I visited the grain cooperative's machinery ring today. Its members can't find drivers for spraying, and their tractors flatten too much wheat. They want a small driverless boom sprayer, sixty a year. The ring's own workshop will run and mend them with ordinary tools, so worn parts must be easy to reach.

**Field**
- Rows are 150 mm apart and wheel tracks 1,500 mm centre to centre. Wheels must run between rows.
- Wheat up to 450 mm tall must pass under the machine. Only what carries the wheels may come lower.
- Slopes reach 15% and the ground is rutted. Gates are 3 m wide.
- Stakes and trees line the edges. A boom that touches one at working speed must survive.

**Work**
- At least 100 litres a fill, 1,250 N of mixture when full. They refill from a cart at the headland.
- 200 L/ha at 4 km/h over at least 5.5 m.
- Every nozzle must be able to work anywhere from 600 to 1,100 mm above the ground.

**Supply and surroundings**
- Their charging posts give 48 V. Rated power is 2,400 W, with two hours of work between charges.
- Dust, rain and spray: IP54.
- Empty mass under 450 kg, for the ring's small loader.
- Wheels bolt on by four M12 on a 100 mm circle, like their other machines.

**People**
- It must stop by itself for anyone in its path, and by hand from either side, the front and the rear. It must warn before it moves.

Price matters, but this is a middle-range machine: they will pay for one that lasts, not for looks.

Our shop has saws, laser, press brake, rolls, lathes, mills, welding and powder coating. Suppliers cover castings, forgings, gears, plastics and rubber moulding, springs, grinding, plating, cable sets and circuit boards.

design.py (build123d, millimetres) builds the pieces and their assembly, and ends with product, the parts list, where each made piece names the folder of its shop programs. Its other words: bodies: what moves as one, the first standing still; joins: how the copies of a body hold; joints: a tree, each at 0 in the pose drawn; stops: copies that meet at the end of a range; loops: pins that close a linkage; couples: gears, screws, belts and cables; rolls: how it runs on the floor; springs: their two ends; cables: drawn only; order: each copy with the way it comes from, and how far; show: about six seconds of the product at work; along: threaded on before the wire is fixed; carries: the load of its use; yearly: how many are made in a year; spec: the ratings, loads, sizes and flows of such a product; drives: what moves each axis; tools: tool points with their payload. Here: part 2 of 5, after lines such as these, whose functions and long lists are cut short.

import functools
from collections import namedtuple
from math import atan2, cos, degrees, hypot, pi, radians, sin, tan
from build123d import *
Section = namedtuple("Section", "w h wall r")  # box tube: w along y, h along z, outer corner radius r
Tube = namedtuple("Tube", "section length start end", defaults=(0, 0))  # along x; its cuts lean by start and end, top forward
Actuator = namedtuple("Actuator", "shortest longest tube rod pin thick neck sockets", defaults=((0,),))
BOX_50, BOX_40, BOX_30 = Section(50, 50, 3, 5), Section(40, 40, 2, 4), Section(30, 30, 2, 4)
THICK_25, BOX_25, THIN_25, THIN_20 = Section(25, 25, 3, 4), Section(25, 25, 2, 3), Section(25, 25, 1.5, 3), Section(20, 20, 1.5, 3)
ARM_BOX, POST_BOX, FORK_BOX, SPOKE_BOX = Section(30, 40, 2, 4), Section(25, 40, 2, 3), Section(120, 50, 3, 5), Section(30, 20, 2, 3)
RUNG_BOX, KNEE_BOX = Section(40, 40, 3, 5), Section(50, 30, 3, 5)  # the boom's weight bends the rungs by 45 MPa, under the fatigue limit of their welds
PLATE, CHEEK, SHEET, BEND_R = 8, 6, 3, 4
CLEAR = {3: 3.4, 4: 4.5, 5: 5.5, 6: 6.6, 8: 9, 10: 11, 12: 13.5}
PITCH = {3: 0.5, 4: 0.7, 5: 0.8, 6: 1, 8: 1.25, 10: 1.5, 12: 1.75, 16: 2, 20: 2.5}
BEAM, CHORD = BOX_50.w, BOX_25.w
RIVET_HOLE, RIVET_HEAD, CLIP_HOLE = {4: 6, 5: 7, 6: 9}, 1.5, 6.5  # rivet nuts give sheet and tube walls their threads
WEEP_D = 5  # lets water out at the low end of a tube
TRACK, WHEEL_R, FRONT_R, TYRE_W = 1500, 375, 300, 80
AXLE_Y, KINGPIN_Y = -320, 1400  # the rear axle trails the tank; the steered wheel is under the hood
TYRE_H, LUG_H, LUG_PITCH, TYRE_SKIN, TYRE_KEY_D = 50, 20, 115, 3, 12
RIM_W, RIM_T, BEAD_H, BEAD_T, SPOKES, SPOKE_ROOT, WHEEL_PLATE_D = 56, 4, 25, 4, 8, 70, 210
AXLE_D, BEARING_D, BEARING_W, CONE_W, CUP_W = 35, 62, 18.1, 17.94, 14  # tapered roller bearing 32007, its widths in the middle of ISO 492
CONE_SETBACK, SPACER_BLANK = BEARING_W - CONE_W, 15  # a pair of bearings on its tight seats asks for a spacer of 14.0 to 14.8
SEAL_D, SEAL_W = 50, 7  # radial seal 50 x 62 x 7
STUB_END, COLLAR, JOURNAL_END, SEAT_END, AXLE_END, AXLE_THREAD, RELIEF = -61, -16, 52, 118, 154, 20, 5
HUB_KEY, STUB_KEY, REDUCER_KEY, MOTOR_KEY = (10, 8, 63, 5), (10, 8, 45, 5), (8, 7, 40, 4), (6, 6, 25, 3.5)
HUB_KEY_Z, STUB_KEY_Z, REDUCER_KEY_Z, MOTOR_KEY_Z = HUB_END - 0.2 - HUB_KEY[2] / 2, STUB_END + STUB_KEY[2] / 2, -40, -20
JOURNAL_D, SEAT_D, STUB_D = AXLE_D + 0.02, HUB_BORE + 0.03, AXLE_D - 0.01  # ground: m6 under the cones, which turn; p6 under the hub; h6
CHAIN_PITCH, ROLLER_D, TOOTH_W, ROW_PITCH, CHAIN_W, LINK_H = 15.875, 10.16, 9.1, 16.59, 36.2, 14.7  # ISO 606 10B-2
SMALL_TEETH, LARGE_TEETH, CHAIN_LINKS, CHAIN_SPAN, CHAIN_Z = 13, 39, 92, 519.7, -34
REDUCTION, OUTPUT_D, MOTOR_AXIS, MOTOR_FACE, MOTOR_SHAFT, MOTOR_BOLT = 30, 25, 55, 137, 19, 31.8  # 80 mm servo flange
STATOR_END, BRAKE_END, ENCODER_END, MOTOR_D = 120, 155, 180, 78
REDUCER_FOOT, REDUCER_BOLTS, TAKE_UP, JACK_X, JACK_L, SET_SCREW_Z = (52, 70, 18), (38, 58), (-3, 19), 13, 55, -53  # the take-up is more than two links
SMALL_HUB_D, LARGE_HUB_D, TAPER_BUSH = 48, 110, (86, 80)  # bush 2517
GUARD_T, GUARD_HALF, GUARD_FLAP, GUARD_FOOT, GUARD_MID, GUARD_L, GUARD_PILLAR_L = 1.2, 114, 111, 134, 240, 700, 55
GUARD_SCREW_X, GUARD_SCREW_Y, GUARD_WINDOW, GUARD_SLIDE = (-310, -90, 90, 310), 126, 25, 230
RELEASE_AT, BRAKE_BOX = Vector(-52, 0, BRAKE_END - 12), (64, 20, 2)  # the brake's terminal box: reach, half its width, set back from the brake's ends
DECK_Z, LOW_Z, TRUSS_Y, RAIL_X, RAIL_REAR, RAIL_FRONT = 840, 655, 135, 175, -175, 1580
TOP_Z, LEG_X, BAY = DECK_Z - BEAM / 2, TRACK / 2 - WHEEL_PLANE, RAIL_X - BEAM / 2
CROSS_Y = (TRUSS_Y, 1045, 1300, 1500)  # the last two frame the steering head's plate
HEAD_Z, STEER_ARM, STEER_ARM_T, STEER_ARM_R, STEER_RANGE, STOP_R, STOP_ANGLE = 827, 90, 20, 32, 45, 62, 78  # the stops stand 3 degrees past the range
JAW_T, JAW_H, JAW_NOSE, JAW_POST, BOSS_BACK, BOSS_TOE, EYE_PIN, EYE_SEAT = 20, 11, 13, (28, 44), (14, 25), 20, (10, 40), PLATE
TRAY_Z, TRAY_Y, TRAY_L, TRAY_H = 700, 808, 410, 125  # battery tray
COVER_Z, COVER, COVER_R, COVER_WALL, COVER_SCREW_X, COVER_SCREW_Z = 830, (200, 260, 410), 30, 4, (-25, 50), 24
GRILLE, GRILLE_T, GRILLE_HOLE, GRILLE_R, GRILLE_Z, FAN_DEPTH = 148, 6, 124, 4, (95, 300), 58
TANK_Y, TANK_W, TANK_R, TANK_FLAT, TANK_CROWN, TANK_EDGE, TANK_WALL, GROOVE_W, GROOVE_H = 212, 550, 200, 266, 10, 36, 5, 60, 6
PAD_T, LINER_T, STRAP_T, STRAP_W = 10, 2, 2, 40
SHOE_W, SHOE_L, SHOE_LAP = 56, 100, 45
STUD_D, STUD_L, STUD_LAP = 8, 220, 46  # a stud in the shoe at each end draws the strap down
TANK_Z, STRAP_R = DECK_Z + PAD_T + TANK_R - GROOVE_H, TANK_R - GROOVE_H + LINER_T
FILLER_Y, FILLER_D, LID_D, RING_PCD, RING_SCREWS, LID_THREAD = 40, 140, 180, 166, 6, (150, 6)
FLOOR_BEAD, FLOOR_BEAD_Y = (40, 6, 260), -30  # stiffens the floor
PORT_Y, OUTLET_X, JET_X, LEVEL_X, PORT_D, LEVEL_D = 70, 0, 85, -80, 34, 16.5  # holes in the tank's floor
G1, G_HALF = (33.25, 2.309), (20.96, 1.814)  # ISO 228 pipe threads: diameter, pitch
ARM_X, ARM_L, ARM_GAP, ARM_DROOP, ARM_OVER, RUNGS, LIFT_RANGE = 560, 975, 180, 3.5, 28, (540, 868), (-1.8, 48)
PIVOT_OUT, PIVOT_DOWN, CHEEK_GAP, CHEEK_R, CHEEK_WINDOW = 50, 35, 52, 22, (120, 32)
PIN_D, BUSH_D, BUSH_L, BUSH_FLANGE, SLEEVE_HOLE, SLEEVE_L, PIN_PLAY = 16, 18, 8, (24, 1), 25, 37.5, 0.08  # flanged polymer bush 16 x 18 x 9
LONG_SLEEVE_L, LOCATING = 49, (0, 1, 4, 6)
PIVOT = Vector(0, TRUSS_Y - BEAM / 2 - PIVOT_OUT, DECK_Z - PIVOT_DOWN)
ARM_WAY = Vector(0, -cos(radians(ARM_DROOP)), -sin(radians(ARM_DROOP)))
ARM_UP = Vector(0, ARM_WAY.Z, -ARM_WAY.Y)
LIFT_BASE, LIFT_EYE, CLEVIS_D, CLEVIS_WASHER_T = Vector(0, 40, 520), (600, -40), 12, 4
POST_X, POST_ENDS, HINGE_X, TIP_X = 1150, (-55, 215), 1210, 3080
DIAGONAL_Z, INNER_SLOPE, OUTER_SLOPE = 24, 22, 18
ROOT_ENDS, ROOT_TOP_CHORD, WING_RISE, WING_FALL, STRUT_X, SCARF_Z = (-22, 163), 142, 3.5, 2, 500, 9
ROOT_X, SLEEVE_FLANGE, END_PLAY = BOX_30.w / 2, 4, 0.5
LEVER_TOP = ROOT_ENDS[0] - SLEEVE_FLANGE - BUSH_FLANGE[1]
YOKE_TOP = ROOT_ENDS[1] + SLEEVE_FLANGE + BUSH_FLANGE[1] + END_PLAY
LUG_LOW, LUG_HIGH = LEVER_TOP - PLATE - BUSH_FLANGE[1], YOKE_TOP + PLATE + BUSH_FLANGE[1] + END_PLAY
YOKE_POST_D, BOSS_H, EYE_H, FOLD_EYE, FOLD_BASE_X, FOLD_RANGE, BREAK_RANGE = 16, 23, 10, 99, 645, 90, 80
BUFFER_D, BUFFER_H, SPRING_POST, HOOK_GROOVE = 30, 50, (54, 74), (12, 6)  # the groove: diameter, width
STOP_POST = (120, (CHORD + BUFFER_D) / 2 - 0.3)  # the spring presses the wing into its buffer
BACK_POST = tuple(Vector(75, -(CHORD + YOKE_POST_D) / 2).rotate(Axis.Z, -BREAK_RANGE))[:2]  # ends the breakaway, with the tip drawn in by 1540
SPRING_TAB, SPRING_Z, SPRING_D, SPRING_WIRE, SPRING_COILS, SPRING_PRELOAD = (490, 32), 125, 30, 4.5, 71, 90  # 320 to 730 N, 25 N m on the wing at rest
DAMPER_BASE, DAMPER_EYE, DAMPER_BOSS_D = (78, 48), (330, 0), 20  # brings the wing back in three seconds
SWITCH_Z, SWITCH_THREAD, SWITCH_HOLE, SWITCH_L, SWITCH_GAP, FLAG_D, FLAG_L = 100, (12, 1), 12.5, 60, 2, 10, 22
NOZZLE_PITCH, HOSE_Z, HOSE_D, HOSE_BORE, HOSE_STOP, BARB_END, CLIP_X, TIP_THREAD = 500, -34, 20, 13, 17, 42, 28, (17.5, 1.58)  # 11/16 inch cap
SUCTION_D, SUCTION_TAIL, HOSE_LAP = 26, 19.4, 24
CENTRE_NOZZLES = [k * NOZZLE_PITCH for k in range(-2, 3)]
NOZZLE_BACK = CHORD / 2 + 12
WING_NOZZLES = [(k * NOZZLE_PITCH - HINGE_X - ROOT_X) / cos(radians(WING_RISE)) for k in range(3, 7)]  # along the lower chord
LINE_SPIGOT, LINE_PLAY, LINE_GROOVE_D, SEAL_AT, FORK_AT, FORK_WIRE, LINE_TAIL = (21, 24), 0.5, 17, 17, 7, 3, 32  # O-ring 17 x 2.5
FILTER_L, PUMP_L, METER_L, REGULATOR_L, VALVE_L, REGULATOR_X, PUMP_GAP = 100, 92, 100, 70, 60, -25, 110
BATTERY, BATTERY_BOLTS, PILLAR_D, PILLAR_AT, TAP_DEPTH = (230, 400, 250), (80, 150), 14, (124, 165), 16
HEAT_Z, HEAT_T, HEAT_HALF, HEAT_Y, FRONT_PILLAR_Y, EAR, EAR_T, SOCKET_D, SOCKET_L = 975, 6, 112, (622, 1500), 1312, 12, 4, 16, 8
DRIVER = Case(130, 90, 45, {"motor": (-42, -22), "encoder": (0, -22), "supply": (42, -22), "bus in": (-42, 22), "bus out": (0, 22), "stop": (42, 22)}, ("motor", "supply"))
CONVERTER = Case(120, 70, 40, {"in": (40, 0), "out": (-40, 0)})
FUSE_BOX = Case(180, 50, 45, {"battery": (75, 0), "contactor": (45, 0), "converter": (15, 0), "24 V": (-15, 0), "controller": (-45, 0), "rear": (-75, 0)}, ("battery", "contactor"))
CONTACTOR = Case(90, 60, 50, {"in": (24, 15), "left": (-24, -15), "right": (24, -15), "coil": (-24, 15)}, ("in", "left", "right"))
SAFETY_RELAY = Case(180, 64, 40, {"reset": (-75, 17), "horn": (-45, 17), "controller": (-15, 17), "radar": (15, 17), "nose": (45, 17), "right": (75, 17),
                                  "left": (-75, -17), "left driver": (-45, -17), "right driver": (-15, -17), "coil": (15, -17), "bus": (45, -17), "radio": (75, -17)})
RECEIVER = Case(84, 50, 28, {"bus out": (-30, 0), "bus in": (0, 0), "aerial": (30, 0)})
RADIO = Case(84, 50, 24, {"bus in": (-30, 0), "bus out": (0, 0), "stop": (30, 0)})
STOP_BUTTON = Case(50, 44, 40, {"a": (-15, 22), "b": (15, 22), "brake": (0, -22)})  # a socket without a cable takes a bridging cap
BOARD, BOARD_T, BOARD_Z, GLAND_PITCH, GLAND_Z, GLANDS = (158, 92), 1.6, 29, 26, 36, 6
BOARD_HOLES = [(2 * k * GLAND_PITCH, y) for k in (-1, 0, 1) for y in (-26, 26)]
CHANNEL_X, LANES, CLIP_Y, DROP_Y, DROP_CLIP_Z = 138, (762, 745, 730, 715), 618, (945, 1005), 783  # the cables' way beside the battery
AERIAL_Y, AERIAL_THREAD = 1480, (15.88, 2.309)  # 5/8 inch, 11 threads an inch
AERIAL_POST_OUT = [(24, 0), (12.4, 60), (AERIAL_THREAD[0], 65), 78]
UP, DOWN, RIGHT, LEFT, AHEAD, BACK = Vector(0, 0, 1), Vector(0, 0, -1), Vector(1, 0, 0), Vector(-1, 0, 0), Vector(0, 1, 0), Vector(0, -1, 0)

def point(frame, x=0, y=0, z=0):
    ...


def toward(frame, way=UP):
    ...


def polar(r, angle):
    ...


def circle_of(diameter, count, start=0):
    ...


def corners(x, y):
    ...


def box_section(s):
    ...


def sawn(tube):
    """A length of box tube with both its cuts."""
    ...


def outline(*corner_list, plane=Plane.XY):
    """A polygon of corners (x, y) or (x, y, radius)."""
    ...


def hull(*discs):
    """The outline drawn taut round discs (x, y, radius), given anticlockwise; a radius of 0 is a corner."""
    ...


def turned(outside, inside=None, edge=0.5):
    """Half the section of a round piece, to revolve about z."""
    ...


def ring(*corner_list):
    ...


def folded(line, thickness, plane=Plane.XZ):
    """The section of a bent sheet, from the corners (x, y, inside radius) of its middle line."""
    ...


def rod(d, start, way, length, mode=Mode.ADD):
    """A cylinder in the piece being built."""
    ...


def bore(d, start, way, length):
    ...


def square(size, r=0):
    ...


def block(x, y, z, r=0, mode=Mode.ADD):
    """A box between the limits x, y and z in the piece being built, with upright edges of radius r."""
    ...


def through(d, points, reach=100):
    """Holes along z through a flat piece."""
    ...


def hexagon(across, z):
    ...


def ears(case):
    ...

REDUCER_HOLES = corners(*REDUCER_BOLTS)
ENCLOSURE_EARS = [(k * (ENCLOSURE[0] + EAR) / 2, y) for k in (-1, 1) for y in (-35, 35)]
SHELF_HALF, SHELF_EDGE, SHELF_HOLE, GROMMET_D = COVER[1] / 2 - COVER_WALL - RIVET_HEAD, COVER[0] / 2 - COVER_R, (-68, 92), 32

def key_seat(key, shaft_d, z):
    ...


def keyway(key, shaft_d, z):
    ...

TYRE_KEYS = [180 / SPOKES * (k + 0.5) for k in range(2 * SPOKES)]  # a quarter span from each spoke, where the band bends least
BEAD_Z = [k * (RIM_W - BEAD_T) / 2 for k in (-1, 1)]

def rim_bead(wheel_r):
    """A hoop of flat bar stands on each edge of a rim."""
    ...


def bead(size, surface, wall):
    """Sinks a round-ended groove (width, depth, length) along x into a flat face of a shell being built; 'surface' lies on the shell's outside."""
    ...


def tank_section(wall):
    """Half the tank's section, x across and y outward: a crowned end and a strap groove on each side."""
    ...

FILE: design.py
@functools.cache
def tank_body(wall=0):
    half = tank_section(wall)
    with BuildPart() as part:
        for turn in (0, 180):
            end = Rot(turn, 0, 0) * Pos(0, TANK_FLAT / 2) * Rot(90, 0, 0) * half
            extrude(end, TANK_FLAT, dir=toward(Rot(turn, 0, 0), BACK))
            revolve(end, Axis(point(Rot(turn, 0, 0), y=TANK_FLAT / 2), LEFT), 180)
        bead(FLOOR_BEAD, Plane((0, FLOOR_BEAD_Y, -TANK_R), RIGHT, DOWN), wall)
        floor = part.faces().filter_by(Plane.XY).group_by(Axis.Z)[0].sort_by(SortBy.AREA)[-1]
        fillet(floor.inner_wires()[0].edges(), 16 - wall)
    return part.part


RING_HOLES = [(x, FILLER_Y + y) for x, y in circle_of(RING_PCD, RING_SCREWS)]
TANK_PORTS = [(OUTLET_X, PORT_D), (JET_X, PORT_D), (LEVEL_X, LEVEL_D)]


def make_tank():
    with BuildPart() as part:
        add(tank_body())
        add(tank_body(TANK_WALL), mode=Mode.SUBTRACT)
        bore(FILLER_D, (0, FILLER_Y, 0), UP, 2 * TANK_R)
        for x, y in RING_HOLES:
            bore(CLEAR[4], (x, y, 0), UP, 2 * TANK_R)
        for x, d in TANK_PORTS:
            bore(d, (x, PORT_Y, 0), DOWN, 2 * TANK_R)
    return part.part


def over_tank(r, thickness, drop):
    """Middle line of a band that lies over the tank with the inside radius r, and ends drop below its axis."""
    y, z = TANK_FLAT / 2 + r + thickness / 2, r + thickness / 2
    return [(-y, -drop), (-y, z, r), (y, z, r), (y, -drop)]


STRAP_LINE = over_tank(STRAP_R, STRAP_T, SHOE_LAP)


def make_tank_strap():
    with BuildPart() as part:
        extrude(folded(STRAP_LINE, STRAP_T, Plane.YZ), STRAP_W / 2, both=True)
    return part.part


def make_strap_shoe():
    """Laps a strap's end and holds the stud in line with it; x runs down from its top."""
    half = SHOE_W / 2
    with BuildPart() as part:
        block((0, SHOE_L), (-half, half), (-SHEET / 2, SHEET / 2), 12)
        block((SHOE_L - STUD_LAP, SHOE_L), (-STUD_D / 2 - 0.1, STUD_D / 2 + 0.1), (-SHEET, SHEET), mode=Mode.SUBTRACT)
    return part.part


def make_strap_plate():
    """Carries a stud's pull to the rail's side walls"""
    with BuildPart() as part:
        block((-BEAM / 2, BEAM / 2), (-15, 15), (-CHEEK / 2, CHEEK / 2), 4)
        through(CLEAR[STUD_D], [(0, 0)])
    return part.part


LINER_LINE, LINER_W = over_tank(STRAP_R - LINER_T, LINER_T, 30), STRAP_W + 6


def make_strap_liner():
    with BuildPart() as part:
        extrude(folded(LINER_LINE, LINER_T, Plane.YZ), LINER_W / 2, both=True)
    return part.part


def make_tank_pad():
    with BuildPart() as part:
        block((-STRAP_W / 2, STRAP_W / 2), (-TANK_FLAT / 2 - 20, TANK_FLAT / 2 + 20), (-PAD_T / 2, PAD_T / 2), 5)
    return part.part


# ================================================================ Lift
LIFT_ARM = Tube(ARM_BOX, ARM_L + 2 * ARM_OVER)
RUNG = Tube(RUNG_BOX, 2 * ARM_X - ARM_BOX.w)
LADDER_STRUT = Tube(THICK_25, RUNGS[1] - RUNGS[0] - RUNG_BOX.w)
SLEEVE_OUT, SLEEVE_IN, LONG_SLEEVE_OUT, LONG_SLEEVE_IN = ([(d, -length / 2), length / 2] for length in (SLEEVE_L, LONG_SLEEVE_L) for d in (SLEEVE_HOLE - 0.2, BUSH_D))


def make_lift_arm():
    with BuildPart() as part:
        add(sawn(LIFT_ARM))
        for x in (ARM_OVER, ARM_OVER + ARM_L):
            bore(SLEEVE_HOLE, (x, -ARM_BOX.w, 0), AHEAD, 2 * ARM_BOX.w)
    return part.part


def make_rung():
    return sawn(RUNG)


def make_ladder_strut():
    return sawn(LADDER_STRUT)


def make_ladder_lug():
    """Origin at its pin, x along the arms, y up."""
    with BuildPart() as part:
        extrude(hull((0, 0, 16), (45, 5 - LIFT_EYE[1], 0), (-28, 5 - LIFT_EYE[1], 0)), PLATE / 2, both=True)
        through(CLEVIS_D + 0.2, [(0, 0)])
    return part.part


def make_pivot_sleeve():
    with BuildPart() as part:
        revolve(turned(SLEEVE_OUT, SLEEVE_IN), Axis.Z)
    return part.part


def make_locating_sleeve():
    with BuildPart() as part:
        revolve(turned(LONG_SLEEVE_OUT, LONG_SLEEVE_IN), Axis.Z)
    return part.part


def pin_steps(d, grip, size, nut):
    """A headed pin whose shank is as long as what it grips, with a threaded end for a washer and lock nut."""
    pitch = PITCH[size]
    return [(size, -grip - nut), (size - 1.5 * pitch, -grip - 3 * pitch), (size, -grip - pitch), (d - PIN_PLAY, -grip), (d + 8, 0), 6]


PIVOT_GRIP, HINGE_GRIP, CLEVIS_GRIP = CHEEK_GAP + 2 * CHEEK, LUG_HIGH - LUG_LOW + 2 * PLATE, CHORD + 2 * PLATE
PIVOT_PIN_OUT, HINGE_PIN_OUT, CLEVIS_PIN_OUT = pin_steps(PIN_D, PIVOT_GRIP, 12, 21), pin_steps(PIN_D, HINGE_GRIP, 12, 21), pin_steps(CLEVIS_D, CLEVIS_GRIP, 8, 16)
PIN_FLATS, PIN_COLLAR = 5, 1.5  # what the spanner flats take off the head's width, and leave of its height


def pin(steps):
    (head, _), top = steps[-2:]
    with BuildPart() as part:
        revolve(turned(steps), Axis.Z)
        for k in (-1, 1):
            block((-head, head), sorted((k * (head - PIN_FLATS) / 2, k * head)), (PIN_COLLAR, top), mode=Mode.SUBTRACT)
    return part.part


def make_pivot_pin():
    return pin(PIVOT_PIN_OUT)


def make_hinge_pin():
    return pin(HINGE_PIN_OUT)


def make_clevis_pin():
    return pin(CLEVIS_PIN_OUT)


# ================================================================ Boom
UPPER_CHORD, LOWER_CHORD = (Tube(section, 2 * POST_X - CHORD) for section in (BOX_25, THICK_25))
END_POST = Tube(BOX_25, POST_ENDS[1] - POST_ENDS[0])
BOOM_UPRIGHT = Tube(POST_BOX, ARM_GAP - CHORD)
INNER_DIAGONAL, OUTER_DIAGONAL = (Tube(THIN_20, (ARM_GAP - CHORD / 2 - DIAGONAL_Z) / sin(radians(a)), a, a - 90) for a in (INNER_SLOPE, OUTER_SLOPE))
ROOT_POST = Tube(BOX_30, ROOT_ENDS[1] - ROOT_ENDS[0])
SCARF = WING_RISE + WING_FALL
WING_CHORD = Tube(THIN_25, (TIP_X - HINGE_X - ROOT_X) / cos(radians(WING_RISE)), WING_RISE)
WING_STAY = Tube(THIN_25, (ROOT_TOP_CHORD * cos(radians(WING_RISE)) - CHORD / 2 + SCARF_Z * cos(radians(SCARF))) / sin(radians(SCARF)), -WING_FALL)
STRUT_FOOT = (STRUT_X - ROOT_X) * tan(radians(WING_RISE)) + CHORD / 2 / cos(radians(WING_RISE))
STRUT_HEAD = ROOT_TOP_CHORD - (STRUT_X - ROOT_X) * tan(radians(WING_FALL)) - CHORD / 2 / cos(radians(WING_FALL))
WING_STRUT = Tube(THIN_20, STRUT_HEAD - STRUT_FOOT, WING_RISE, -WING_FALL)
CHORD_WEEP, BUTTON_HOLES = 30, [UPPER_CHORD.length / 2 + x for x, _ in ears(STOP_BUTTON)]
CHORD_HOLES = [LOWER_CHORD.length / 2 + x for x in CENTRE_NOZZLES]
HINGE_SLEEVE_OUT, HINGE_SLEEVE_IN = [(BOX_30.w - 2 * BOX_30.wall - 0.2, -16), (BOX_30.w - 1, 0), SLEEVE_FLANGE], [(BUSH_D, -16), SLEEVE_FLANGE]


def make_upper_chord():
    with BuildPart() as part:
        add(sawn(UPPER_CHORD))
        for x in BUTTON_HOLES:
            bore(RIVET_HOLE[4], (x, 0, 0), BACK, CHORD)
    return part.part


def nozzle_chord(tube, holes):
    """Closed rivet nuts in its rear wall carry the nozzles and keep it dry; its front is smooth, so that a stake slides along it."""
    with BuildPart() as part:
        add(sawn(tube))
        for x in holes:
            bore(RIVET_HOLE[5], (x, 0, 0), BACK, CHORD)
        bore(WEEP_D, (CHORD_WEEP, 0, 0), DOWN, CHORD)
    return part.part


def make_lower_chord():
    return nozzle_chord(LOWER_CHORD, CHORD_HOLES)


SWITCH_SEAT = SWITCH_Z - POST_ENDS[0]


def make_end_post():
    with BuildPart() as part:
        add(sawn(END_POST))
        through(SWITCH_HOLE, [(SWITCH_SEAT, 0)])
    return part.part


def make_boom_upright():
    return sawn(BOOM_UPRIGHT)


def make_inner_diagonal():
    return sawn(INNER_DIAGONAL)


def make_outer_diagonal():
    return sawn(OUTER_DIAGONAL)


def lug(reach, root, r, hole, thickness):
    """A flat lug with its eye at the origin and its weld across x = -reach."""
    with BuildPart() as part:
        extrude(hull((0, 0, r), (-reach, root / 2, 0), (-reach, -root / 2, 0)), thickness / 2, both=True)
        through(hole, [(0, 0)])
    return part.part


def make_hinge_lug():
    return lug(HINGE_X - POST_X - CHORD / 2, CHORD - 2, 19, PIN_D + 0.2, PLATE)


def make_actuator_lug():
    return lug(FOLD_EYE - CHORD / 2, 44, 16, EYE_PIN[0], PLATE)


def make_spring_tab():
    return lug(SPRING_TAB[1] - CHORD / 2, 36, 10, 8, SHEET)


def make_root_post():
    return sawn(ROOT_POST)


def make_switch_flag():
    with BuildPart() as part:
        rod(FLAG_D, (0, 0, 0), UP, FLAG_L)
    return part.part


def make_hinge_sleeve():
    with BuildPart() as part:
        revolve(turned(HINGE_SLEEVE_OUT, HINGE_SLEEVE_IN), Axis.Z)
    return part.part


def make_right_wing_chord():
    return nozzle_chord(WING_CHORD, WING_NOZZLES)


def make_left_wing_chord():
    with BuildPart() as part:
        add(make_right_wing_chord())
        mirror(about=Plane.XZ, mode=Mode.REPLACE)
    return part.part


def make_wing_stay():
    """Upper chord of a wing, scarfed to lie on the lower one."""
    with BuildPart() as part:
        add(sawn(WING_STAY))
        split(bisect_by=Plane((WING_STAY.length, 0, SCARF_Z), z_dir=(-sin(radians(SCARF)), 0, cos(radians(SCARF)))))
    return part.part


def make_wing_strut():
    return sawn(WING_STRUT)


def yoke_plate(discs, tapped_at=()):
    with BuildPart() as part:
        extrude(hull((0, 0, 19), (*BACK_POST, 15), *discs, (*SPRING_POST, 15)), PLATE / 2, both=True)
        through(BUSH_D, [(0, 0)])
        through(8, tapped_at)
    return part.part


def make_fold_lever():
    return yoke_plate([(*STOP_POST, 17), (FOLD_EYE, FOLD_EYE, 27)])


def make_yoke_plate():
    return yoke_plate([(*DAMPER_BASE, 15)], [DAMPER_BASE])


YOKE_POST_OUT = [(YOKE_POST_D, 0), *((d, SPRING_Z - LEVER_TOP + k * HOOK_GROOVE[1] / 2) for d, k in ((HOOK_GROOVE[0], -1), (YOKE_POST_D, 1))), YOKE_TOP - LEVER_TOP]


def make_yoke_post():
    """The spring's hook swings in its groove."""
    with BuildPart() as part:
        revolve(turned(YOKE_POST_OUT), Axis.Z)
    return part.part


def make_stop_post():
    with BuildPart() as part:
        rod(YOKE_POST_D, (0, 0, 0), UP, BUFFER_H)
    return part.part


DAMPER_FOOT = ROOT_TOP_CHORD - (DAMPER_EYE[0] - DAMPER_BOSS_D / 2 - ROOT_X) * tan(radians(WING_FALL)) + CHORD / 2 / cos(radians(WING_FALL))
DAMPER_BOSS_H = YOKE_TOP + PLATE - DAMPER_FOOT


def make_damper_boss():
    with BuildPart() as part:
        rod(DAMPER_BOSS_D, (0, 0, 0), UP, DAMPER_BOSS_H)
        tapped(8, (0, 0, DAMPER_BOSS_H), DOWN)
    return part.part


SPRING_RUN = Vector(*SPRING_TAB) - SPRING_POST
SPRING_L = SPRING_RUN.length - YOKE_POST_D / 2 - 10


def make_wing_spring():
    with BuildPart() as part:
        rod(SPRING_D, (0, 0, 0), UP, SPRING_L)
        bore(SPRING_D - 2 * SPRING_WIRE, (0, 0, 0), UP, SPRING_L)
    return part.part


HOSE_L, PUMP_HOSE_L = NOZZLE_PITCH - 2 * HOSE_STOP, PUMP_GAP - 4


def hose(d, length):
    with BuildPart() as part:
        rod(d, (0, 0, 0), RIGHT, length)
        bore(d - HOSE_D + HOSE_BORE, (0, 0, 0), RIGHT, length)
    return part.part


def make_boom_hose():
    return hose(HOSE_D, HOSE_L)


def make_pump_hose():
    return hose(SUCTION_D, PUMP_HOSE_L)


# ================================================================ Heat plate and boards
HEAT_TOP = HEAT_Z + HEAT_T
DRIVERS = [Pos(k * 51, 725, HEAT_TOP) * Rot(0, 0, k * 90) for k in (1, -1)]
CONTACTOR_AT, CONVERTER_AT = Pos(52, 870, HEAT_TOP), Pos(-55, 885, HEAT_TOP) * Rot(0, 0, 90)
FUSE_BOX_AT, SAFETY_RELAY_AT = Pos(0, DROP_Y[1], HEAT_TOP), Pos(0, 1072, HEAT_TOP)
CONTROLLER = Pos(0, 1205, HEAT_TOP)
RECEIVER_AT, RADIO_AT = Pos(-55, 1390, HEAT_TOP), Pos(56, 1390, HEAT_TOP)
HEAT_UNITS = [(DRIVERS[0], DRIVER), (DRIVERS[1], DRIVER), (CONTACTOR_AT, CONTACTOR), (CONVERTER_AT, CONVERTER), (FUSE_BOX_AT, FUSE_BOX),
              (SAFETY_RELAY_AT, SAFETY_RELAY), (RECEIVER_AT, RECEIVER), (RADIO_AT, RADIO)]
HEAT_HOLES = [tuple(point(at, *ear))[:2] for at, case in HEAT_UNITS for ear in ears(case)] + [tuple(point(CONTROLLER, *ear))[:2] for ear in ENCLOSURE_EARS]
PILLARS = [(x, TRAY_Y + y) for x, y in corners(*PILLAR_AT)]
PILLAR_L = HEAT_Z - TRAY_Z - SHEET


def make_heat_plate():
    """Narrow between its four ears, so that the cables drop past its sides."""
    with BuildPart() as part:
        block((-HEAT_HALF, HEAT_HALF), HEAT_Y, (-HEAT_T / 2, HEAT_T / 2), 8)
        for y in (TRAY_Y - PILLAR_AT[1], TRAY_Y + PILLAR_AT[1]):
            block((-PILLAR_AT[0] - 11, PILLAR_AT[0] + 11), (y - 11, y + 11), (-HEAT_T / 2, HEAT_T / 2), 8)
        through(CLEAR[6], PILLARS)
        through(4, HEAT_HOLES)
        through(CLEAR[6], [(0, FRONT_PILLAR_Y), (0, AERIAL_Y)])
    return part.part


def make_pillar():
    with BuildPart() as part:
        rod(PILLAR_D, (0, 0, 0), UP, PILLAR_L)
        for z, way in ((0, UP), (PILLAR_L, DOWN)):
            tapped(6, (0, 0, z), way)
    return part.part


def make_front_pillar():
    with BuildPart() as part:
        rod(PILLAR_D, (0, 0, 0), UP, HEAT_Z - DECK_Z)
        tapped(6, (0, 0, HEAT_Z - DECK_Z), DOWN)
    return part.part


def tapped(d, at, way):
    """A blind tapped hole, with the plain end of its drilling."""
    bore(d, at, way, TAP_DEPTH)
    bore(d - PITCH[d], at, way, TAP_DEPTH + 4 * PITCH[d])


def make_aerial_post():
    with BuildPart() as part:
        revolve(turned(AERIAL_POST_OUT), Axis.Z)
        tapped(6, (0, 0, 0), UP)
    return part.part


def bare_board():
    with BuildPart() as part:
        block((-BOARD[0] / 2, BOARD[0] / 2), (-BOARD[1] / 2, BOARD[1] / 2), (0, BOARD_T))
        through(3.2, BOARD_HOLES)
    return part.part


def make_controller_board():
    return bare_board()


def make_valve_board():
    return bare_board()

# ================================================================ Bought: fasteners
def screw(d, length, head, socket):
    """A screw whose head has the half section 'head', with a hexagon socket (across flats, depth)."""
    with BuildPart() as part:
        revolve(ring((0, -length), (d / 2 - d / 10, -length), (d / 2, d / 10 - length), (d / 2, 0), *head, (0, head[-1][1])), Axis.Z)
        extrude(hexagon(socket[0], head[-1][1]), socket[1], dir=DOWN, mode=Mode.SUBTRACT)
    return part.part


def cap_screw(d, length):
    r, key = {3: (2.75, 2.5), 4: (3.5, 3), 5: (4.25, 4), 6: (5, 5), 8: (6.5, 6), 12: (9, 10)}[d]
    return screw(d, length, [(r, 0), (r, 0.9 * d), (r - d / 10, d)], (key, d / 2))


def button_screw(d, length):
    r, high, key = {5: (4.75, 2.75, 3), 6: (5.25, 3.3, 4)}[d]
    return screw(d, length, [(r, 0), (r, 0.5), (0.8 * r, 0.65 * high), (0.5 * r, high)], (key, 2))


def hex_bolt(d, length):
    across, high = {8: (13, 5.3), 12: (18, 7.5)}[d]
    with BuildPart() as part:
        extrude(hexagon(across, 0), high, dir=UP)
        rod(d, (0, 0, 0), DOWN, length)
    return part.part


def lock_nut(d):
    across, body, high = {4: (7, 3.2, 5), 8: (13, 6.8, 9.2), 12: (18, 10.8, 14.4), 20: (30, 18, 24)}[d]
    with BuildPart() as part:
        extrude(hexagon(across, 0), body, dir=UP)
        revolve(ring((0, body), (0.47 * across, body), (0.4 * across, high), (0, high)), Axis.Z)
        through(d, [(0, 0)])
    return part.part


def thin_nut():
    with BuildPart() as part:
        extrude(hexagon(13, 0), 4, dir=UP)
        through(8, [(0, 0)])
    return part.part


def stud():
    with BuildPart() as part:
        rod(STUD_D, (0, 0, 0), DOWN, STUD_L)
    return part.part


def rivet_nut(d, head):
    """Closed at its far end; origin on the sheet. The fold that grips behind the sheet is left out"""
    with BuildPart() as part:
        rod(RIVET_HOLE[d], (0, 0, 0), DOWN, 3 * d + 3)
        if head:
            rod(RIVET_HOLE[d] + 4, (0, 0, 0), UP, head)
        bore(d, (0, 0, head), DOWN, head + 3 * d + 1.5)
    return part.part


def cable_clip(d):
    """Snaps into a wall; origin on the wall's inner face, the cable along x."""
    high = BAY - SHEET - CHANNEL_X
    with BuildPart() as part:
        revolve(ring((0, 2), (6, 2), (6, 0), (CLIP_HOLE / 2 - 0.1, 0), (CLIP_HOLE / 2 - 0.1, -SHEET), (CLIP_HOLE / 2 + 0.4, -SHEET), (2, -SHEET - 4), (0, -SHEET - 4)), Axis.Z)
        block((-5, 5), (-1.9, 1.9), (-SHEET - 3.2, -0.5), mode=Mode.SUBTRACT)
        block((-2.5, 2.5), (-3, 3), (0, high))
        rod(d + 2.4, (-2.5, 0, high), RIGHT, 5)
        bore(d, (-3, 0, high), RIGHT, 6)
    return part.part


def washer(hole, d, thickness):
    with BuildPart() as part:
        rod(d, (0, 0, 0), UP, thickness)
        through(hole, [(0, 0)])
    return part.part


def set_screw(d=6, length=8):
    with BuildPart() as part:
        revolve(ring((0, -length), (d / 2 - 0.6, -length), (d / 2, 0.6 - length), (d / 2, 0), (0, 0)), Axis.Z)
        extrude(hexagon(d / 2, 0), 3, dir=DOWN, mode=Mode.SUBTRACT)
    return part.part


def shoulder_screw(length):
    """ISO 7379 with a shoulder of 10: origin under the shoulder."""
    with BuildPart() as part:
        revolve(turned([(8, -13), (9.96, 0), (16, length), length + 7], edge=0.3), Axis.Z)
        extrude(hexagon(5, length + 7), 4, dir=DOWN, mode=Mode.SUBTRACT)
    return part.part


def guard_pillar():
    with BuildPart() as part:
        extrude(hexagon(8, 0), GUARD_PILLAR_L, dir=UP)
        rod(5, (0, 0, 0), DOWN, 8)
        bore(5, (0, 0, GUARD_PILLAR_L), DOWN, 12)
    return part.part


def parallel_key(key, shaft_d):
    with BuildPart() as part:
        extrude(key_seat(key, shaft_d, 0), key[1], dir=RIGHT)
    return part.part


def end_key(key, shaft_d):
    """Form AB: its square end looks toward +z."""
    width, high, length, depth = key
    with BuildPart() as part:
        add(parallel_key(key, shaft_d))
        block((shaft_d / 2 - depth, shaft_d / 2 - depth + high), (-width / 2, width / 2), (0, length / 2))
    return part.part


def bush():
    """Sold 0.08 over its H7 seat."""
    with BuildPart() as part:
        revolve(turned([(BUSH_D + 0.08, -BUSH_L), (BUSH_FLANGE[0], 0), BUSH_FLANGE[1]], [(PIN_D, -BUSH_L), BUSH_FLANGE[1]], 0.2), Axis.Z)
    return part.part


def tube_plug(s):
    """Closes a tube that runs on toward +x; its three ribs are drawn as the bore bends them."""
    ribbed = lambda gap: box_section(Section(s.w - 2 * (s.wall + gap), s.h - 2 * (s.wall + gap), 2.5 - gap, s.r - s.wall + 2 - gap))
    with BuildPart() as part:
        with BuildSketch(Plane.YZ):
            RectangleRounded(s.w, s.h, s.r)
        extrude(amount=-3)
        extrude(ribbed(1), 11, dir=RIGHT)
        for x in (3, 6, 9):
            extrude(Pos(x) * ribbed(-0.04), 1, dir=RIGHT)
    return part.part


# ================================================================ Bought: running gear
RACE = (24.9, 28.6)  # radii at both ends of the cup's raceway


def bearing_cup():
    with BuildPart() as part:
        revolve(ring((RACE[0], 0), (BEARING_D / 2 - 1, 0), (BEARING_D / 2, 1), (BEARING_D / 2, CUP_W), (RACE[1], CUP_W)), Axis.Z)
    return part.part


def bearing_cone():
    """Inner ring, with the envelope of its rollers and cage."""
    r = AXLE_D / 2
    with BuildPart() as part:
        revolve(ring((r, CONE_SETBACK), (RACE[0] + 0.01, CONE_SETBACK), (RACE[1] - 0.03, CUP_W), (27, 16), (24, 16), (24, BEARING_W), (r + 1, BEARING_W), (r, BEARING_W - 1)), Axis.Z)
    return part.part


def shaft_seal():
    r, lip = BEARING_D / 2, SEAL_D / 2 - 0.2
    with BuildPart() as part:
        revolve(ring((r, 0), (r, SEAL_W), (lip, SEAL_W), (lip + 0.8, 4.5), (lip, 2.5), (lip + 0.8, 1), (lip + 2.5, 1), (lip + 2.5, 5), (r - 2, 5), (r - 2, 0)), Axis.Z)
    return part.part


def tyre(r):
    """Moulded and vulcanised onto its rim. The peak torque shears the bond by 0.01 MPa; without it, the rubber keys in the band's holes would bear 0.5."""
    half, foot, seat, lugs = TYRE_W / 2, RIM_W / 2 + TYRE_SKIN, r - TYRE_H, round(2 * pi * r / LUG_PITCH)
    side = [(seat, foot), (seat + BEAD_H / 2, half, 5), (r, half - 6, 8)]
    with BuildPart() as part:
        revolve(ring(*[(x, -z, *radius) for x, z, *radius in side], *side[::-1]), Axis.Z)
        for k in range(2 * lugs):  # staggered gaps leave slanting lugs that meet in the middle
            way = 1 if k % 2 else -1
            gap = outline((-40, 5 * way), (18, 5 * way), (54, (half + 2) * way), (-14, (half + 2) * way), plane=Plane.YZ.offset(r - LUG_H))
            extrude(Rot(0, 0, 180 * k / lugs) * gap, 2 * LUG_H, dir=(*polar(1, 180 * k / lugs), 0), mode=Mode.SUBTRACT)
        add([Pos(0, 0, z) * rim_bead(r) for z in BEAD_Z], mode=Mode.SUBTRACT)
        for angle in TYRE_KEYS:
            rod(TYRE_KEY_D, Vector(polar(seat - RIM_T, angle)), Vector(polar(1, angle)), 2 * RIM_T)
    return part.part


def pitch_r(teeth):
    return CHAIN_PITCH / 2 / sin(pi / teeth)


ROWS = [CHAIN_Z + k * ROW_PITCH / 2 for k in (-1, 1)]


def sprocket_teeth(teeth, first_gap):
    """Both rows, and the drum between them, in the piece being built."""
    r = pitch_r(teeth)
    gaps = [Rot(0, 0, first_gap + 360 * k / teeth) * Pos(r) * hull((0, 0, ROLLER_D / 2 + 0.1), (10, -11.5, 0), (10, 11.5, 0)) for k in range(teeth)]
    row = Face(Wire.make_circle(r + 4.4)) - gaps
    for z in ROWS:
        extrude(Pos(0, 0, z) * row, TOOTH_W / 2, both=True)
    rod(2 * r - LINK_H - 3, (0, 0, ROWS[0]), UP, ROW_PITCH)


def small_sprocket():
    with BuildPart() as part:
        sprocket_teeth(SMALL_TEETH, 0)
        rod(SMALL_HUB_D, (0, 0, COLLAR), DOWN, COLLAR - STUB_END)
        through(OUTPUT_D, [(0, 0)])
        keyway(REDUCER_KEY, OUTPUT_D, (STUB_END, 0))
        bore(6, (0, 0, SET_SCREW_Z), RIGHT, SMALL_HUB_D)
    return part.part


def taper(inside):
    return ring((inside, STUB_END), (TAPER_BUSH[0] / 2, STUB_END), (TAPER_BUSH[1] / 2, COLLAR), (inside, COLLAR))


def large_sprocket():
    with BuildPart() as part:
        sprocket_teeth(LARGE_TEETH, 180)
        for way in (UP, DOWN):  # dished to a web
            bore(2 * pitch_r(LARGE_TEETH) - 34, way * 5 + UP * CHAIN_Z, way, CHAIN_W)
        rod(LARGE_HUB_D, (0, 0, COLLAR), DOWN, COLLAR - STUB_END)
        revolve(taper(0), Axis.Z, mode=Mode.SUBTRACT)
    return part.part


def taper_bush():
    """Slit; its two screws draw it into the sprocket and shut on the axle, where it holds 900 N m before the key bears. Only their sockets are drawn"""
    with BuildPart() as part:
        revolve(taper(STUB_D / 2 - 0.02), Axis.Z)
        keyway(STUB_KEY, AXLE_D, (STUB_END, 0))
        block((-TAPER_BUSH[0], 0), (-1, 1), (STUB_END, 0), mode=Mode.SUBTRACT)
        for k in (-1, 1):
            extrude(Pos(0, k * (TAPER_BUSH[0] / 2 - 6)) * hexagon(6, STUB_END), 6, dir=UP, mode=Mode.SUBTRACT)
    return part.part


def chain():
    """The three rows of side plates, and the rollers of the two free strands."""
    large, small, lane = pitch_r(LARGE_TEETH), pitch_r(SMALL_TEETH), TOOTH_W / 2 + 0.3
    loop = lambda out: hull((0, 0, large + out), (CHAIN_SPAN, 0, small + out))
    lean = (large - small) / CHAIN_SPAN
    with BuildPart() as part:
        for low, high in ((ROWS[0] - lane - 3.4, ROWS[0] - lane), (ROWS[0] + lane, ROWS[1] - lane), (ROWS[1] + lane, ROWS[1] + lane + 3.4)):
            extrude(Pos(0, 0, low) * (loop(LINK_H / 2) - loop(-LINK_H / 2)), high - low, dir=UP)
        for side in (-1, 1):
            start = Vector(large * lean, side * large * (1 - lean**2) ** 0.5, CHAIN_Z - CHAIN_W / 2)
            way = Vector((1 - lean**2) ** 0.5, -side * lean)
            add([Solid.make_cylinder(ROLLER_D / 2, CHAIN_W, Plane(start + way * CHAIN_PITCH * k)) for k in range(4, 30)])
    return part.part


def reducer_case():
    """Output along z, motor on top along x."""
    x, y, foot = REDUCER_FOOT
    with BuildPart() as part:
        block((-x, x), (-y, y), (0, foot), 8)
        block((-45, 45), (-45, 45), (foot, 100), 10)
        rod(84, (40, 0, MOTOR_AXIS), RIGHT, MOTOR_FACE - 45)
        block((MOTOR_FACE - 12, MOTOR_FACE), (-42, 42), (MOTOR_AXIS - 42, MOTOR_AXIS + 42), 1)
        bore(76, (0, 0, 14), UP, 70)
        bore(30.1, (0, 0, 0), UP, 95)
        bore(70, (50, 0, MOTOR_AXIS), RIGHT, 70)
        bore(36.1, (30, 0, MOTOR_AXIS), RIGHT, MOTOR_FACE)
        bore(70, (MOTOR_FACE - 4, 0, MOTOR_AXIS), RIGHT, 4)
        through(CLEAR[8], REDUCER_HOLES)
        for y, z in corners(MOTOR_BOLT, MOTOR_BOLT):
            bore(6, (MOTOR_FACE, y, MOTOR_AXIS + z), LEFT, 12)
    return part.part


def reducer_output():
    """Output shaft with its bevel wheel."""
    r = OUTPUT_D / 2
    with BuildPart() as part:
        revolve(ring((0, STUB_END), (r, STUB_END), (r, COLLAR), (15, COLLAR), (15, 14.1), (36, 14.1), (36, 37), (22, 44), (15, 44), (15, 94.9), (0, 94.9)), Axis.Z)
        extrude(key_seat(REDUCER_KEY, OUTPUT_D, REDUCER_KEY_Z), REDUCER_KEY[1], dir=RIGHT, mode=Mode.SUBTRACT)
    return part.part


def reducer_input():
    """Keyed hub, the two planetary stages and the bevel pinion, along z in the motor's frame."""
    line = [(0, 22), (10, 22), (17, 36), (18, 36), (18, 50.1), (34, 50.1), (34, 80), (18, 80), (18, 88), (34, 88), (34, 119.9), (18, 119.9), (18, 132), (MOTOR_SHAFT / 2, 132), (MOTOR_SHAFT / 2, 100), (0, 100)]
    with BuildPart() as part:
        revolve(ring(*[(r, z - MOTOR_FACE) for r, z in line]), Axis.Z)
        keyway(MOTOR_KEY, MOTOR_SHAFT, (100 - MOTOR_FACE, 0))
    return part.part


POWER_SOCKET, ENCODER_SOCKET = Vector(MOTOR_D / 2 + 12, -6, 95), Vector(MOTOR_D / 2 + 12, 8, 168)


def motor_stator():
    with BuildPart() as part:
        block((-40, 40), (-40, 40), (0, 10), 6)
        rod(69.9, (0, 0, 0), DOWN, 3)
        rod(MOTOR_D, (0, 0, 10), UP, STATOR_END - 10)
        rod(20, POWER_SOCKET, LEFT, 25)
        bore(46, (0, 0, 18), UP, STATOR_END - 34)
        through(MOTOR_SHAFT + 0.1, [(0, 0)], STATOR_END)
        through(CLEAR[6], corners(MOTOR_BOLT, MOTOR_BOLT), 10)
    return part.part


def motor_rotor():
    """Shaft with its magnets, brake disc and code disc."""
    with BuildPart() as part:
        rod(MOTOR_SHAFT, (0, 0, -35), UP, ENCODER_END + 27)
        rod(45, (0, 0, 18.1), UP, STATOR_END - 34.2)
        rod(58, (0, 0, STATOR_END + 5), UP, 6)
        rod(40, (0, 0, BRAKE_END + 8), UP, 2)
        extrude(key_seat(MOTOR_KEY, MOTOR_SHAFT, MOTOR_KEY_Z), MOTOR_KEY[1], dir=RIGHT, mode=Mode.SUBTRACT)
    return part.part


SWITCH_SOCKET, FAN_SOCKET = (Vector(BRAKE_BOX[0] - 12, 0, z) for z in (STATOR_END + BRAKE_BOX[2] - SOCKET_L, BRAKE_END - BRAKE_BOX[2] + SOCKET_L))


def motor_brake():
    """Its hand release latches open for towing, and then opens a two-pole switch in the terminal box; the release is drawn at rest"""
    reach, half, edge = BRAKE_BOX
    with BuildPart() as part:
        rod(MOTOR_D, (0, 0, STATOR_END), UP, BRAKE_END - STATOR_END)
        block((RELEASE_AT.X, 0), (-9, 9), (RELEASE_AT.Z - 8, RELEASE_AT.Z + 8), 2)
        block((0, reach), (-half, half), (STATOR_END + edge, BRAKE_END - edge), 3)
        rod(SOCKET_D, SWITCH_SOCKET, UP, SOCKET_L)
        rod(SOCKET_D, FAN_SOCKET, DOWN, SOCKET_L)
        bore(8, RELEASE_AT, RIGHT, 14)
        bore(62, (0, 0, STATOR_END + 4.7), UP, 6.6)
        through(MOTOR_SHAFT + 2, [(0, 0)], BRAKE_END)
    return part.part


def release_handle():
    """Screws into the brake's release through the cover's slot."""
    with BuildPart() as part:
        revolve(ring((0, -12), (4, -12), (4, 0), (4.5, 0), (4.5, 26), (11, 30, 3), (11, 50, 8), (0, 50)), Axis.Z)
    return part.part


def motor_encoder():
    with BuildPart() as part:
        rod(62, (0, 0, BRAKE_END), UP, ENCODER_END - BRAKE_END)
        fillet(part.edges().sort_by(Axis.Z)[-1], 4)
        rod(14, ENCODER_SOCKET, LEFT, 28)
        bore(46, (0, 0, BRAKE_END), UP, ENCODER_END - BRAKE_END - 4)
    return part.part


def grommet():
    with BuildPart() as part:
        revolve(turned([(GROMMET_D + 6, -2), (GROMMET_D, 0), (GROMMET_D + 6, SHEET), SHEET + 2], [(GROMMET_D - 5, -2), SHEET + 2]), Axis.Z)
    return part.part


def window_plug():
    """Origin on the outside of the guard."""
    with BuildPart() as part:
        revolve(turned([(GUARD_WINDOW + 3, -GUARD_T - 2), (GUARD_WINDOW, -GUARD_T), (GUARD_WINDOW + 6, 0), 2]), Axis.Z)
        bore(GUARD_WINDOW - 5, (0, 0, 0), DOWN, GUARD_T + 2)
    return part.part


FILTER_DEPTH, FAN_LEAD = 18, Vector(10 - GRILLE_HOLE / 2, GRILLE_HOLE / 2 - 10, -FAN_DEPTH)


def air_filter():
    """Origin on the outside of the cover, x up. Its louvres look down over a mat, which isn't drawn"""
    half, clear, barb = GRILLE_HOLE / 2 - 0.2, GRILLE_HOLE / 2 - 2, -COVER_WALL - 0.1
    with BuildPart() as part:
        extrude(square(GRILLE, 6), GRILLE_T, dir=UP)
        chamfer(part.edges().group_by(Axis.Z)[-1], 2)
        extrude(square(2 * half, GRILLE_R) - square(2 * clear, GRILLE_R / 2), FILTER_DEPTH, dir=DOWN)
        for x in range(-50, 51, 10):
            extrude(outline((x - 6.5, GRILLE_T), (x + 0.5, GRILLE_T), (x + 6.5, 0), (x - 0.5, 0), plane=Plane.XZ), clear - 2, both=True, mode=Mode.SUBTRACT)
        for k in (-1, 1):  # a barbed tongue on each side
            extrude(outline((k * half, barb), (k * (half + 0.7), barb), (k * half, barb - 4), plane=Plane.YZ), 8, both=True)
            for x, z in (((-9, -8), (-16, 0)), ((8, 9), (-16, 0)), ((-8, 8), (-1, 0))):
                block(x, sorted((k * clear, k * half)), z, mode=Mode.SUBTRACT)
    return part.part


def filter_fan():
    """The filter with a fan behind it; of the impeller only the hub is drawn"""
    size = GRILLE_HOLE - 2
    with BuildPart() as part:
        extrude(Pos(0, 0, -FAN_DEPTH) * square(size, GRILLE_R), FAN_DEPTH - FILTER_DEPTH, dir=UP)
        through(size - 6, [(0, 0)])
        rod(44, (0, 0, -FAN_DEPTH), UP, 32)
        for across in (((-2, 2), (-size / 2, size / 2)), ((-size / 2, size / 2), (-2, 2))):
            block(*across, (-FAN_DEPTH, 4 - FAN_DEPTH))
        add(air_filter())
    return part.part


# ================================================================ Bought: actuators
def lift_eye(raised):
    turn = Rot(-raised, 0, 0)
    return PIVOT + toward(turn, ARM_WAY * LIFT_EYE[0] + ARM_UP * LIFT_EYE[1])


STEER_BASE = Vector(STEER_ARM, CROSS_Y[1], DECK_Z + BOSS_H + EYE_H)
STEER_EYE = Vector(STEER_ARM, KINGPIN_Y, STEER_BASE.Z)
FOLD_Z, FOLD_SPAN = LEVER_TOP + BOSS_H + EYE_H, HINGE_X - FOLD_BASE_X
LIFTER = Actuator(*((lift_eye(a) - LIFT_BASE).length for a in LIFT_RANGE), 44, 22, CLEVIS_D, CHORD - 0.6, 50)
STEERER = Actuator(*((Vector(*polar(STEER_ARM, a), STEER_BASE.Z) + AHEAD * KINGPIN_Y - STEER_BASE).length for a in (-STEER_RANGE, STEER_RANGE)), 34, 18, EYE_PIN[0], 2 * EYE_H - 0.4, 28)
FOLDER = Actuator(FOLD_SPAN - FOLD_EYE, FOLD_SPAN + FOLD_EYE, 34, 18, EYE_PIN[0], 2 * EYE_H - 0.4, 28, (-15, 15))  # the second socket is the wing switch's
DAMPER = Actuator(*((Vector(*DAMPER_EYE).rotate(Axis.Z, -a) - DAMPER_BASE).length + spare for a, spare in ((0, -5), (BREAK_RANGE, 5))), 22, 8, 10, 2 * EYE_H - 0.4, 26)
GEAR_HEAD, ROD_OUT, GUIDE, SPINDLE_NUT = 56, 40, 12, 20


def rod_length(a):
    return a.longest - a.shortest + ROD_OUT + GUIDE + SPINDLE_NUT


def actuator_socket(a, k=0):
    return Vector(a.neck + GEAR_HEAD / 2 + a.sockets[k], 0, 24 + SOCKET_L)


def actuator_case(a):
    """Rear eye at the origin, tube along x, motor toward -z."""
    middle, nose = a.neck + GEAR_HEAD / 2, a.shortest - ROD_OUT
    with BuildPart() as part:
        extrude(hull((0, 0, a.pin + 2), (a.neck + 1, -a.pin - 4, 0), (a.neck + 1, a.pin + 4, 0)), a.thick / 2, both=True)
        block((a.neck, a.neck + GEAR_HEAD), (-GEAR_HEAD / 2, GEAR_HEAD / 2), (-24, 24), 8)
        rod(50, (middle, 0, 0), DOWN, 175)
        fillet(part.edges().sort_by(Axis.Z)[0], 6)
        rod(a.tube, (middle, 0, 0), RIGHT, nose - middle)
        for k in range(len(a.sockets)):
            rod(SOCKET_D, actuator_socket(a, k), DOWN, SOCKET_L)
        bore(a.rod + 8, (nose - GUIDE, 0, 0), LEFT, a.longest - a.shortest + SPINDLE_NUT)
        bore(a.rod + 0.1, (nose, 0, 0), LEFT, GUIDE)
        through(a.pin, [(0, 0)])
    return part.part


def damper_case(a=DAMPER):
    """Rear eye at the origin, tube along x."""
    nose = a.shortest - ROD_OUT
    with BuildPart() as part:
        Cylinder(a.pin + 2, a.thick)
        rod(12, (0, 0, 0), RIGHT, a.neck + 10)
        rod(a.tube, (a.neck + 10, 0, 0), RIGHT, nose - a.neck - 10)
        bore(a.rod + 8, (nose - GUIDE, 0, 0), LEFT, a.longest - a.shortest + SPINDLE_NUT)
        bore(a.rod + 0.1, (nose, 0, 0), LEFT, GUIDE)
        through(a.pin, [(0, 0)])
    return part.part


def actuator_rod(a):
    """Front eye at the origin."""
    with BuildPart() as part:
        Cylinder(a.pin + 2, a.thick)
        rod(a.rod, (0, 0, 0), LEFT, rod_length(a))
        rod(a.rod + 7.9, (-rod_length(a), 0, 0), RIGHT, SPINDLE_NUT)
        through(a.pin, [(0, 0)])
    return part.part


# ================================================================ Bought: liquid
def barb(start, way, length=26, d=HOSE_BORE + 0.4):
    rod(d, start, way, length)


def nozzle_body():
    """Origin in the middle of the chord that it hangs on; nothing of it stands ahead of the chord."""
    with BuildPart() as part:
        extrude(outline((-CHORD / 2, 10), (-CHORD / 2, -CHORD / 2), (10, -CHORD / 2), (10, -26), (-NOZZLE_BACK, -26, 4), (-NOZZLE_BACK, 10, 4), plane=Plane.YZ), 11, both=True)
        rod(24, (1 - HOSE_STOP, 0, HOSE_Z), RIGHT, 2 * HOSE_STOP - 2)
        barb((-BARB_END, 0, HOSE_Z), RIGHT, 2 * BARB_END)
        rod(20, (0, 0, HOSE_Z - 4), BACK, 34)  # anti-drip diaphragm
        rod(TIP_THREAD[0], (0, 0, HOSE_Z), DOWN, 30)
        bore(9, (-BARB_END, 0, HOSE_Z), RIGHT, 2 * BARB_END)
        bore(8, (0, 0, HOSE_Z), DOWN, 30)
        bore(CLEAR[5], (0, 0, 0), BACK, NOZZLE_BACK)
    return part.part


def nozzle_tip():
    """Cap with its flat-fan tip; origin on the end of the body's stem."""
    r = TIP_THREAD[0] / 2
    with BuildPart() as part:
        revolve(ring((r, 10), (12, 10), (12, -4), (6, -6), (5, -13), (0.6, -13), (0.6, -9), (4, -6), (4, 0), (r, 0)), Axis.Z)
        extrude(outline((-1.2, -13), (1.2, -13), (0, -11), plane=Plane.YZ), 6, both=True, mode=Mode.SUBTRACT)
    return part.part


def hose_clip(d):
    with BuildPart() as part:
        rod(d + 0.8, (-3.5, 0, 0), RIGHT, 7)
        block((-3.5, 3.5), (-3, 3), (-d / 2 - 4, 0))
        bore(d - 0.6, (-4, 0, 0), RIGHT, 8)
    return part.part


def hose_end(d):
    """What lies over a barb of one of the long hoses among the cables, drawn as a piece of its own"""
    with BuildPart() as part:
        rod(d, (0, 0, 0), LEFT, HOSE_LAP)
        bore(d - HOSE_D + HOSE_BORE, (0, 0, 0), LEFT, HOSE_LAP)
    return part.part


def blanking_cap():
    with BuildPart() as part:
        rod(HOSE_D, (0, 0, 0), RIGHT, BARB_END - HOSE_STOP + 5)
        bore(HOSE_BORE, (0, 0, 0), RIGHT, BARB_END - HOSE_STOP + 1)
    return part.part


RING_TOP, LID_SKIRT = 25, 14


def lid_ring():
    with BuildPart() as part:
        revolve(turned([(FILLER_D - 1, -8), (LID_D - 2, 0), (LID_THREAD[0], 5), RING_TOP], [(130, -8), (140, RING_TOP - 3), RING_TOP]), Axis.Z)
        for x, y in circle_of(RING_PCD, RING_SCREWS):
            bore(4.6, (x, y, 0), UP, 5)
    return part.part


def ring_gasket():
    with BuildPart() as part:
        add(washer(FILLER_D + 1, LID_D - 2, 2))
        through(4, circle_of(RING_PCD, RING_SCREWS))  # tight on the screws
    return part.part


def tank_lid():
    r, top = LID_D / 2, RING_TOP + 12
    with BuildPart() as part:
        revolve(ring((2, RING_TOP), (LID_THREAD[0] / 2, RING_TOP), (LID_THREAD[0] / 2, RING_TOP - LID_SKIRT), (r, RING_TOP - LID_SKIRT), (r, top - 5, 5), (22, top), (18, top + 8, 3), (2, top + 8)), Axis.Z)
        for x, y in circle_of(LID_D + 14, 12):  # finger grips
            bore(22, (x, y, 0), UP, top)
    return part.part


def fill_strainer():
    with BuildPart() as part:
        revolve(ring((69.5, RING_TOP - 0.2), (69.5, RING_TOP - 3), (64, RING_TOP - 3), (54, -130), (0, -130), (0, -128), (52, -128), (62, RING_TOP - 0.2)), Axis.Z)
        for y in range(-36, 37, 12):
            block((-34, 34), (y - 1.5, y + 1.5), (-131, -127), mode=Mode.SUBTRACT)
    return part.part


GASKET_T, BULKHEAD_L, BULKHEAD_BORE, PORT_H, VALVE_DROP = 1.7, 40, G_HALF[0], 16, 37  # gaskets of 2, squeezed by 15%
VALVE_TAIL, ELBOW_PORT, SPOUT_TOP = 60, Vector(0, 34, -22), 40
CHECK_STUB, CHECK_BORE, CHECK_SEAT, CHECK_TAIL, POPPET_L, POPPET_LIFT = 13, 24, 28, 60, 18, 6


def bulkhead():
    """Origin on the inside of the tank's floor."""
    with BuildPart() as part:
        revolve(turned([(G1[0], -BULKHEAD_L), (56, GASKET_T), 7], [(BULKHEAD_BORE, -BULKHEAD_L), 7]), Axis.Z)
    return part.part


def back_nut(d, across, high):
    with BuildPart() as part:
        extrude(hexagon(across, 0), high, dir=DOWN)
        through(d, [(0, 0)])
    return part.part


def agitator_jet():
    with BuildPart() as part:
        revolve(turned([(BULKHEAD_BORE, -10), (28, 7), 34]), Axis.Z)
        rod(14, (0, 0, 22), BACK, 30)
        bore(14, (0, 0, -10), UP, 38)
        bore(5, (0, 0, 22), BACK, 30)
    return part.part


def stop_valve_body():
    """Three-way valve: the tank above, the pump to the left, the drain ahead. Origin under its washer on the end of the bulkhead."""
    with BuildPart() as part:
        revolve(turned([(50, -VALVE_DROP - 22), (44, -8), PORT_H], [(12.1, -VALVE_DROP - 22), (36.1, -VALVE_DROP - 17), (BULKHEAD_BORE, -VALVE_DROP + 17), (G1[0], 0), PORT_H], 0.3), Axis.Z)
        for way in (LEFT, AHEAD):
            barb(way * 20 + DOWN * VALVE_DROP, way, VALVE_TAIL - 20, SUCTION_TAIL)
            bore(15, (0, 0, -VALVE_DROP), way, VALVE_TAIL)
    return part.part


def stop_valve_plug():
    with BuildPart() as part:
        revolve(turned([(12, -VALVE_DROP - 26), (36, -VALVE_DROP - 16.9), -VALVE_DROP + 16.9], edge=0.3), Axis.Z)
        extrude(Pos(0, 0, -VALVE_DROP - 23) * hull((0, 0, 12), (0, 65, 7)), 9, dir=DOWN)
        bore(20, (0, 0, 0), DOWN, VALVE_DROP + 8)
        bore(15, (0, 0, -VALVE_DROP), LEFT, 20)
    return part.part


def return_elbow():
    with BuildPart() as part:
        revolve(ring((0, -38), (15, -38), (15, -5), (22, -5), (22, PORT_H), (G1[0] / 2, PORT_H), (G1[0] / 2, 0), (0, 0)), Axis.Z)
        rod(28, ELBOW_PORT, BACK, ELBOW_PORT.Y)
        bore(16, (0, 0, 0), DOWN, 31)
        bore(14, ELBOW_PORT, BACK, ELBOW_PORT.Y)
        bore(G_HALF[0], ELBOW_PORT, BACK, CHECK_STUB + 2)
    return part.part


def non_return_valve():
    """Keeps the tank from running back through its jet while a filter is open. Origin on the elbow, z toward the hose."""
    with BuildPart() as part:
        revolve(turned([(G_HALF[0], -CHECK_STUB), (32, 0), (HOSE_BORE + 0.4, CHECK_SEAT + 4), CHECK_TAIL],
                       [(14, -CHECK_STUB), (CHECK_BORE, CHECK_SEAT - POPPET_L - POPPET_LIFT), (9, CHECK_SEAT), CHECK_TAIL], 0.3), Axis.Z)
    return part.part


def poppet():
    """On its seat, with four guide wings; its spring isn't drawn"""
    reach = CHECK_BORE / 2 - 0.1
    with BuildPart() as part:
        rod(13, (0, 0, CHECK_SEAT), DOWN, 4)
        for across in (((-0.75, 0.75), (-reach, reach)), ((-reach, reach), (-0.75, 0.75))):
            block(*across, (CHECK_SEAT - POPPET_L, CHECK_SEAT - 3))
    return part.part


def drain_spout():
    """Origin on the deck, through which it empties the tank into a can."""
    with BuildPart() as part:
        revolve(turned([(24, -70), (G1[0], -25), (50, 0), (SUCTION_TAIL, 6), SPOUT_TOP], [(15, -70), SPOUT_TOP]), Axis.Z)
    return part.part


def level_switch():
    with BuildPart() as part:
        revolve(turned([(16, -20), (28, 0), (8, 5), (26, 22), (8, 46), 60]), Axis.Z)
    return part.part


def spigot():
    """With its grooves for the fork clip and the O-ring, along z."""
    d, length = LINE_SPIGOT
    return turned([(d, -LINE_PLAY), (LINE_GROOVE_D, FORK_AT - 2), (d, FORK_AT + 2), (LINE_GROOVE_D, SEAL_AT - 1.7), (d, SEAL_AT + 1.7), length], edge=0.3)


FORK_HALF = (LINE_GROOVE_D + FORK_WIRE) / 2


def line_socket(mouth_at):
    """Takes a spigot and its fork clip, in the piece being built; z of 'mouth_at' looks into it."""
    bore(LINE_SPIGOT[0] + 0.2, mouth_at.position, toward(mouth_at), LINE_SPIGOT[1] + 1)
    for k in (-1, 1):
        bore(FORK_WIRE + 0.2, point(mouth_at, k * FORK_HALF, -20, FORK_AT), toward(mouth_at, AHEAD), 40)
